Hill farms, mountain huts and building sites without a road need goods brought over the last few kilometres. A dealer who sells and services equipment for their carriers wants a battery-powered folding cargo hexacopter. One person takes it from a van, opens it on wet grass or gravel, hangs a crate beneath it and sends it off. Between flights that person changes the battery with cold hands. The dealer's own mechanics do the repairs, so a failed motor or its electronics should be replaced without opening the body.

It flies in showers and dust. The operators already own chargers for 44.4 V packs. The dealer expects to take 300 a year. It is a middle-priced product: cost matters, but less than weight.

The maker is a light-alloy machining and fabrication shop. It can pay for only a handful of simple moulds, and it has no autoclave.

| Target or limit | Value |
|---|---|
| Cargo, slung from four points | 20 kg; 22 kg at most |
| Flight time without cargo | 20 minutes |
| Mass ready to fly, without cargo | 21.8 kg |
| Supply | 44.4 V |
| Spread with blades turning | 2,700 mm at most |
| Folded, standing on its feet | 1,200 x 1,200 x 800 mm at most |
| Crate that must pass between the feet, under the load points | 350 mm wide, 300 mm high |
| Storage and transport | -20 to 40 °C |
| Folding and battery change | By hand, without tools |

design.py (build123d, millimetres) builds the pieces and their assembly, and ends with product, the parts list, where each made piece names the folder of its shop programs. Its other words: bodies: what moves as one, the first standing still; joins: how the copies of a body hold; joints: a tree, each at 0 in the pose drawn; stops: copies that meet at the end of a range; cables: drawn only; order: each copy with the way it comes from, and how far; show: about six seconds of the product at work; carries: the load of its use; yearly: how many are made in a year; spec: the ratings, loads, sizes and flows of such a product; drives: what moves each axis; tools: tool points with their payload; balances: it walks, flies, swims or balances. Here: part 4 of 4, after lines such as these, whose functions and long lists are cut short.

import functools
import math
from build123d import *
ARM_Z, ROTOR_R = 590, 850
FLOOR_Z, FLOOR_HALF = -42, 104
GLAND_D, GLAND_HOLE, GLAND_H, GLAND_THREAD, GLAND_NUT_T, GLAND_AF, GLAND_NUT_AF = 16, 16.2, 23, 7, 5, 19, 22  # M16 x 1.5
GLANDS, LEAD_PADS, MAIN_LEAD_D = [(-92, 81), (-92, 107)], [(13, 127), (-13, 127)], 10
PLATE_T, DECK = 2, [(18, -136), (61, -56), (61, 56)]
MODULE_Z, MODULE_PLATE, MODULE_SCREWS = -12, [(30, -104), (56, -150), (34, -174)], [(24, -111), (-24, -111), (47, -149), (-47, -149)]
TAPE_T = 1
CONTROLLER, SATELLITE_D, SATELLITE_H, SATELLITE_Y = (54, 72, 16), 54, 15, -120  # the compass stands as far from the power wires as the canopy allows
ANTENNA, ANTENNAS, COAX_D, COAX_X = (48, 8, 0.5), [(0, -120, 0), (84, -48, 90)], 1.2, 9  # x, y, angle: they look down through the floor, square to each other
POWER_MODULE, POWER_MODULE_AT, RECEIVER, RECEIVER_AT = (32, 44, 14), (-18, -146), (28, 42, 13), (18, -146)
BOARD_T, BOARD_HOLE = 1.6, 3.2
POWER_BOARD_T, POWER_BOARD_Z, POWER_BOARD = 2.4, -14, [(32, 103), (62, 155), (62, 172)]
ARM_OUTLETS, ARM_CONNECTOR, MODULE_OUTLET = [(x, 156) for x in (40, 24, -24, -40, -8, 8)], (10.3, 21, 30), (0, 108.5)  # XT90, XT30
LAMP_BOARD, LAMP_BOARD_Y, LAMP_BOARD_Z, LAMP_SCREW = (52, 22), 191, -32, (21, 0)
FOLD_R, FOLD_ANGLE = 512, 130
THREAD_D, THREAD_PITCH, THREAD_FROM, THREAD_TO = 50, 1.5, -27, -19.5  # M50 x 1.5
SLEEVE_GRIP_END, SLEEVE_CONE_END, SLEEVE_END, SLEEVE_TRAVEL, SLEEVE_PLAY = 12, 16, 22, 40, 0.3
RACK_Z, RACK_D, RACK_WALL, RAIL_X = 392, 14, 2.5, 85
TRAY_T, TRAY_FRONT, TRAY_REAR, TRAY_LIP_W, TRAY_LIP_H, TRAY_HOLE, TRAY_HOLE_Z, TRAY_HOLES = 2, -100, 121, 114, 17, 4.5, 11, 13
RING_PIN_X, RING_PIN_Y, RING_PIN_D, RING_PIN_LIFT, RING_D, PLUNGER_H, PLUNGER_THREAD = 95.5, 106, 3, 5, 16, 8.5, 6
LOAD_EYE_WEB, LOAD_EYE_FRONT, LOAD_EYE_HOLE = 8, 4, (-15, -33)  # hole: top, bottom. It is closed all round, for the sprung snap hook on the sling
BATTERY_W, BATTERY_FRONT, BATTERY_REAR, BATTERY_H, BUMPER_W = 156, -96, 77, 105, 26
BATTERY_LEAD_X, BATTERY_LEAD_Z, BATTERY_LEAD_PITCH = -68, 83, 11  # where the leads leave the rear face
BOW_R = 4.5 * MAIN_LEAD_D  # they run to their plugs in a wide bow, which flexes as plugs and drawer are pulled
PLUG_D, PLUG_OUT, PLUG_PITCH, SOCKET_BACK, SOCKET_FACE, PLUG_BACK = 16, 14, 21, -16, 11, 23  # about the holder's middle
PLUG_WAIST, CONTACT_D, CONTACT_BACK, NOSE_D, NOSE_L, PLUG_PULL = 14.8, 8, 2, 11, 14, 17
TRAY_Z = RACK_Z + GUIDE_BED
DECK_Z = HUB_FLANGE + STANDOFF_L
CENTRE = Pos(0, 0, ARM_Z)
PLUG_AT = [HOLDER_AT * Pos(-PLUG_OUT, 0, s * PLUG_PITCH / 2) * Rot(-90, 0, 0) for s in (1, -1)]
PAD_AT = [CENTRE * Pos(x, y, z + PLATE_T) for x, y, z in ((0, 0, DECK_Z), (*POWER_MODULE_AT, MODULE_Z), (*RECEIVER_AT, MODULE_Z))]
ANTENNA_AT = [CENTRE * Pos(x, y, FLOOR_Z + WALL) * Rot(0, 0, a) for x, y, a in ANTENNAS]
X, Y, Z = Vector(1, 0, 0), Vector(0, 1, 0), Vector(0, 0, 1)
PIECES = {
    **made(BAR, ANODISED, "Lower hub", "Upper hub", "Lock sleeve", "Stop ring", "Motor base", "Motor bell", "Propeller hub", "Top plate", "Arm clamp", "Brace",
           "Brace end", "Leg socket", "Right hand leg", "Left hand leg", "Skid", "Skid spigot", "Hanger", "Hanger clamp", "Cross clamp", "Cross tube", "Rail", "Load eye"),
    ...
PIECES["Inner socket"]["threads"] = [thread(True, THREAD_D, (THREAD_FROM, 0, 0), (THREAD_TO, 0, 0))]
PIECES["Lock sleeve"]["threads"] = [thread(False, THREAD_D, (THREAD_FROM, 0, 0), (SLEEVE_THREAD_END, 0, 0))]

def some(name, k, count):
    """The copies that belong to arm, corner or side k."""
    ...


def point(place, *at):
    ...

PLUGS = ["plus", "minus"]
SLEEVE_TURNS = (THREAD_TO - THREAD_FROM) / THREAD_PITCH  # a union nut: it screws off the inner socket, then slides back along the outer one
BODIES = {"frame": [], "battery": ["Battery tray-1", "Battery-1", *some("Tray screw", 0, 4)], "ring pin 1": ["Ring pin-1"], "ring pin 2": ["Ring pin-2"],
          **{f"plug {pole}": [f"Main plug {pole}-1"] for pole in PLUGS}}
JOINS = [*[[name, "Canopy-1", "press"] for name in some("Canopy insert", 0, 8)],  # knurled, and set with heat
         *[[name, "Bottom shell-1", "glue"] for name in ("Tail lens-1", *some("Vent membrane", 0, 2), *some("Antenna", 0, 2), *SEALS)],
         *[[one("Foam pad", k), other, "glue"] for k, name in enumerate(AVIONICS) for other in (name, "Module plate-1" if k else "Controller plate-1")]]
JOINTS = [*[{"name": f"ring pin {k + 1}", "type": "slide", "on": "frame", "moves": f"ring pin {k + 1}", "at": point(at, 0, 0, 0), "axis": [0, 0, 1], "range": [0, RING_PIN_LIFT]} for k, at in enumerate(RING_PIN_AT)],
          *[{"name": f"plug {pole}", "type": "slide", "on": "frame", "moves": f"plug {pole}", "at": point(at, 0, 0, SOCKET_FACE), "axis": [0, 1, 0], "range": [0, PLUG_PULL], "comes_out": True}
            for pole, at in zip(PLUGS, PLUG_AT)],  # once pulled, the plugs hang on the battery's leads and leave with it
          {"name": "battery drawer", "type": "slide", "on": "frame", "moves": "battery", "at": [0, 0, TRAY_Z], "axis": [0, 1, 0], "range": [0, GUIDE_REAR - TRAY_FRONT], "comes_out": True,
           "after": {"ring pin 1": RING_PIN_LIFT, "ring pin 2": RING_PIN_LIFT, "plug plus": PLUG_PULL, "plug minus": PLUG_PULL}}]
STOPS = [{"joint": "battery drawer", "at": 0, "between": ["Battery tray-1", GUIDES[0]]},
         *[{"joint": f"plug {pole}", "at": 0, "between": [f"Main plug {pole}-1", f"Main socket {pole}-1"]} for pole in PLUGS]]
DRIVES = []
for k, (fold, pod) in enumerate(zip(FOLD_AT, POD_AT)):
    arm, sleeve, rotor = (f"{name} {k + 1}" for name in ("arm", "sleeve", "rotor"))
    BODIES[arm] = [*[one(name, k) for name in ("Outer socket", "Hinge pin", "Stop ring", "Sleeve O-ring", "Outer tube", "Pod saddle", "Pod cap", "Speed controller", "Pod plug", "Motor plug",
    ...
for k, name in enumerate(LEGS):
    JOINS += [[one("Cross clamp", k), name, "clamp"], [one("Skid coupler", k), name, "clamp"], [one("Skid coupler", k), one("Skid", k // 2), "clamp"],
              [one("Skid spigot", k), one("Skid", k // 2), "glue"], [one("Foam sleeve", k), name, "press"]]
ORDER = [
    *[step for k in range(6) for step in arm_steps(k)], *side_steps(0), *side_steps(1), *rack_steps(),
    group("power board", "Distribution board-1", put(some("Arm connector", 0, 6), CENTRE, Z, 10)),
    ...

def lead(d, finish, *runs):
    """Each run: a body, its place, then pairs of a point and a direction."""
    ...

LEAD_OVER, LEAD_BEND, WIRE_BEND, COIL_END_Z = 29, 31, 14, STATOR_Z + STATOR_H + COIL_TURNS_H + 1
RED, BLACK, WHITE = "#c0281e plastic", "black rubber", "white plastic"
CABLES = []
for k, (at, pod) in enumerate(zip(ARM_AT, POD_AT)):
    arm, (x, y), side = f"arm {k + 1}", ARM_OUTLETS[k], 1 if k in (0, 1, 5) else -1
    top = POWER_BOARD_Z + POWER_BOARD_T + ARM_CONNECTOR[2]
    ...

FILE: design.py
for s, at, (x, y), pad in zip((1, -1), PLUG_AT, GLANDS, LEAD_PADS):
    plug, socket, low = Vector(point(at, 0, 0, PLUG_BACK)), Vector(point(at, 0, 0, SOCKET_BACK)), ARM_Z + FLOOR_Z - GLAND_NUT_T
    over, across = Vector(x, y, LEAD_OVER), Vector(pad[0] - x, pad[1] - y).normalized()
    turn = socket + Vector(LEAD_BEND, -LEAD_BEND)
    inward, under = Vector(x - turn.X, 1.5 * (y - turn.Y)).normalized(), min(socket.Z + MAIN_LEAD_D / 2, low - LEAD_BEND)
    outlet = Vector(BATTERY_LEAD_X, BATTERY_REAR, TRAY_Z + TRAY_T + BATTERY_LEAD_Z + s * BATTERY_LEAD_PITCH / 2)
    CABLES += [lead(MAIN_LEAD_D, BLACK, ("battery", Location(), (outlet, Y), (outlet + Y * BOW_R, Y)),
                    (f"plug {PLUGS[s < 0]}", Location(), ((outlet.X - BOW_R, plug.Y + BOW_R, plug.Z), -X), (plug + Vector(BOW_R, BOW_R), -X), (plug, -Y))),
               lead(MAIN_LEAD_D, BLACK, ("frame", Location(), (socket, -Y), (turn, X), (Vector(x, y, under) - inward * LEAD_BEND, inward), ((x, y, under + LEAD_BEND), Z)),
                    ("frame", CENTRE, (over - Z * LEAD_BEND, Z), (over + across * LEAD_BEND, across), (Vector(*pad, LEAD_OVER) - across * LEAD_BEND, across),
                     ((*pad, LEAD_OVER - LEAD_BEND), -Z), ((*pad, POWER_BOARD_Z + POWER_BOARD_T), -Z)))]
SOCKET_Z, MODULE_SOCKET_Z = DECK_Z + PLATE_T + TAPE_T + CONTROLLER[2] / 2, MODULE_Z + PLATE_T + TAPE_T + 7
CABLES += [
    *[lead(2, colour, ("frame", CENTRE, ((2.5 * s, MODULE_OUTLET[1], POWER_BOARD_Z + POWER_BOARD_T), Z), ((2.5 * s, MODULE_OUTLET[1], 12), Z), ((1.5 * s, 88, 30), -Y), ((1.5 * s, -60, 30), -Y),
                       ((1.5 * s - 12, POWER_MODULE_AT[1] + POWER_MODULE[1] / 2 - 3, MODULE_SOCKET_Z), -Y))) for s, colour in ((1, RED), (-1, BLACK))],
    *[lead(3, WHITE, ("frame", CENTRE, ((x, y - 3, MODULE_SOCKET_Z), Y), ((x, y + 13, 14), Z), ((s * 40, -62, 31), Y), ((s * 44, -32, 31), Y), ((s * 43, -21, DECK_Z), (-0.3 * s, 0, 1)), ((s * (CONTROLLER[0] / 2 - 3), -24, SOCKET_Z), X * -s)))
      for s, x, y in ((-1, POWER_MODULE_AT[0] - 6, POWER_MODULE_AT[1] + POWER_MODULE[1] / 2), (1, RECEIVER_AT[0], RECEIVER_AT[1] + RECEIVER[1] / 2))],
    *[lead(COAX_D, BLACK, ("frame", PAD_AT[2], ((s * COAX_X, RECEIVER[1] / 2 - 3, TAPE_T + RECEIVER[2] / 2), Y), ((s * COAX_X, 38, TAPE_T + RECEIVER[2] / 2), Y), ((s * COAX_X, 49, -5), -Z)),
           ("frame", CENTRE, *between), ("frame", at, ((0, 0, 7), -Z), ((0, 0, ANTENNA[2]), -Z)))
      for s, at, between in zip((-1, 1), ANTENNA_AT, ([((5, -108, -24), (-0.4, -1, 0))], [((40, -91, -26), (1, 0.5, 0)), ((79, -54, -26), (1, 1.2, 0))]))],
    lead(3, BLACK, ("frame", CENTRE, ((0, SATELLITE_Y + SATELLITE_D / 2, SOCKET_Z), Y), ((0, 3 - CONTROLLER[1] / 2, SOCKET_Z), Y))),
    *[lead(1.2, colour, ("frame", CENTRE, ((2 * k, LAMP_BOARD_Y - 6, LAMP_BOARD_Z + BOARD_T), Z), ((2 * k, LAMP_BOARD_Y - 6, 14), Z), ((6 + 1.5 * k, 150, 44), -Y), ((45 + 1.5 * k, 70, 36), -Y),
                         ((48 + k, 19 + k, DECK_Z + 1), Z), ((CONTROLLER[0] / 2 - 3, 23 + 1.5 * k, SOCKET_Z), -X))) for k, colour in enumerate((RED, "green plastic", "blue plastic", WHITE), -1)],
]


def spin(turns):
    return {f"rotor {k + 1}": 360 * turns * (-1) ** k for k in range(6)}


def sleeves(turns, travel):
    return {f"sleeve {k + 1}.{move}": value for k in range(6) for move, value in (("turn", 360 * turns), ("slide", travel))}


def freed(share):
    return {"ring pin 1": share * RING_PIN_LIFT, "ring pin 2": share * RING_PIN_LIFT, **{f"plug {pole}": share * PLUG_PULL for pole in PLUGS}}


def stowed(share):
    return {**{f"fold {k + 1}": share * FOLD_ANGLE for k in range(6)}, **{f"blade {i + 1}": share * 90 * (-1) ** i for i in range(12)}, "battery drawer": share * 50}


UNSCREWED = sleeves(SLEEVE_TURNS, SLEEVE_TURNS * THREAD_PITCH)
SHOW = [{"light": True, "seconds": 0.2}, {"move": spin(6), "seconds": 2.5, "steady": True},
        {"move": UNSCREWED, "seconds": 0.4}, {"move": sleeves(SLEEVE_TURNS, SLEEVE_TRAVEL) | freed(1), "seconds": 0.3}, {"move": stowed(1), "seconds": 1.2},
        {"move": stowed(0), "seconds": 1.2}, {"move": UNSCREWED | freed(0), "seconds": 0.3}, {"move": sleeves(0, 0), "seconds": 0.4}, {"move": spin(9), "seconds": 1.2, "steady": True}]

product = {
    "name": "Cargo hexacopter drone",
    "yearly": 300,
    "pieces": PIECES,
    "bodies": BODIES,
    "joins": JOINS,
    "joints": JOINTS,
    "stops": STOPS,
    "drives": DRIVES,
    "balances": True,
    "tools": [{"on": "Load eye-1", "at": [0, 0, RACK_Z + LOAD_EYE_HOLE[1]], "payload_kg": 20}],  # the load hangs between all four eyes
    "carries": [{"on": some("Load eye", 0, 4), "newtons": 216}],
    # 44.4 V rail, by estimate 140 A in loaded hover and 360 A at most: battery, 25 mm2 silicone leads, two keyed pairs (the only isolator), 25 mm2 leads, distribution board.
    # Each speed controller, 23 A in hover and held to 60 A by its own limit: an XT90 outlet, two 12 AWG wires laid as a pair, in a braid at the fold, and the pod plug.
    # Each motor, 59 A at rated torque: three 12 AWG phase leads and the motor plug. Only these bear the 117 A of peak torque, which is drawn at low speed. No brake or encoder.
    # Each throttle: a CAN pair from the flight controller, which sums the six reported currents to count the charge that is left and to correct the compass (4 uT in hover).
    # The radio's disarm command stops the motors; a lost link or a low battery starts a return and landing.
    # 5 V rail, 3 A: power module, fed from the board's XT30 outlet, to the flight controller, which feeds both receivers and the lamp board by their multi-core leads.
    "cables": CABLES,  # multi-core leads are drawn as one, without their small plugs
    "order": ORDER,
    "show": SHOW,
    # Untested estimate for the 680 mm propellers: 22 minutes empty and 9.5 with 20 kg; thrust 1.75 times the loaded weight at 44.4 V, 1.6 at 42 V.
    "spec": {"grams": 21800, "volts": 44.4, "run_hours": 0.33, "use": "outdoor", "rpm": 4000},
}
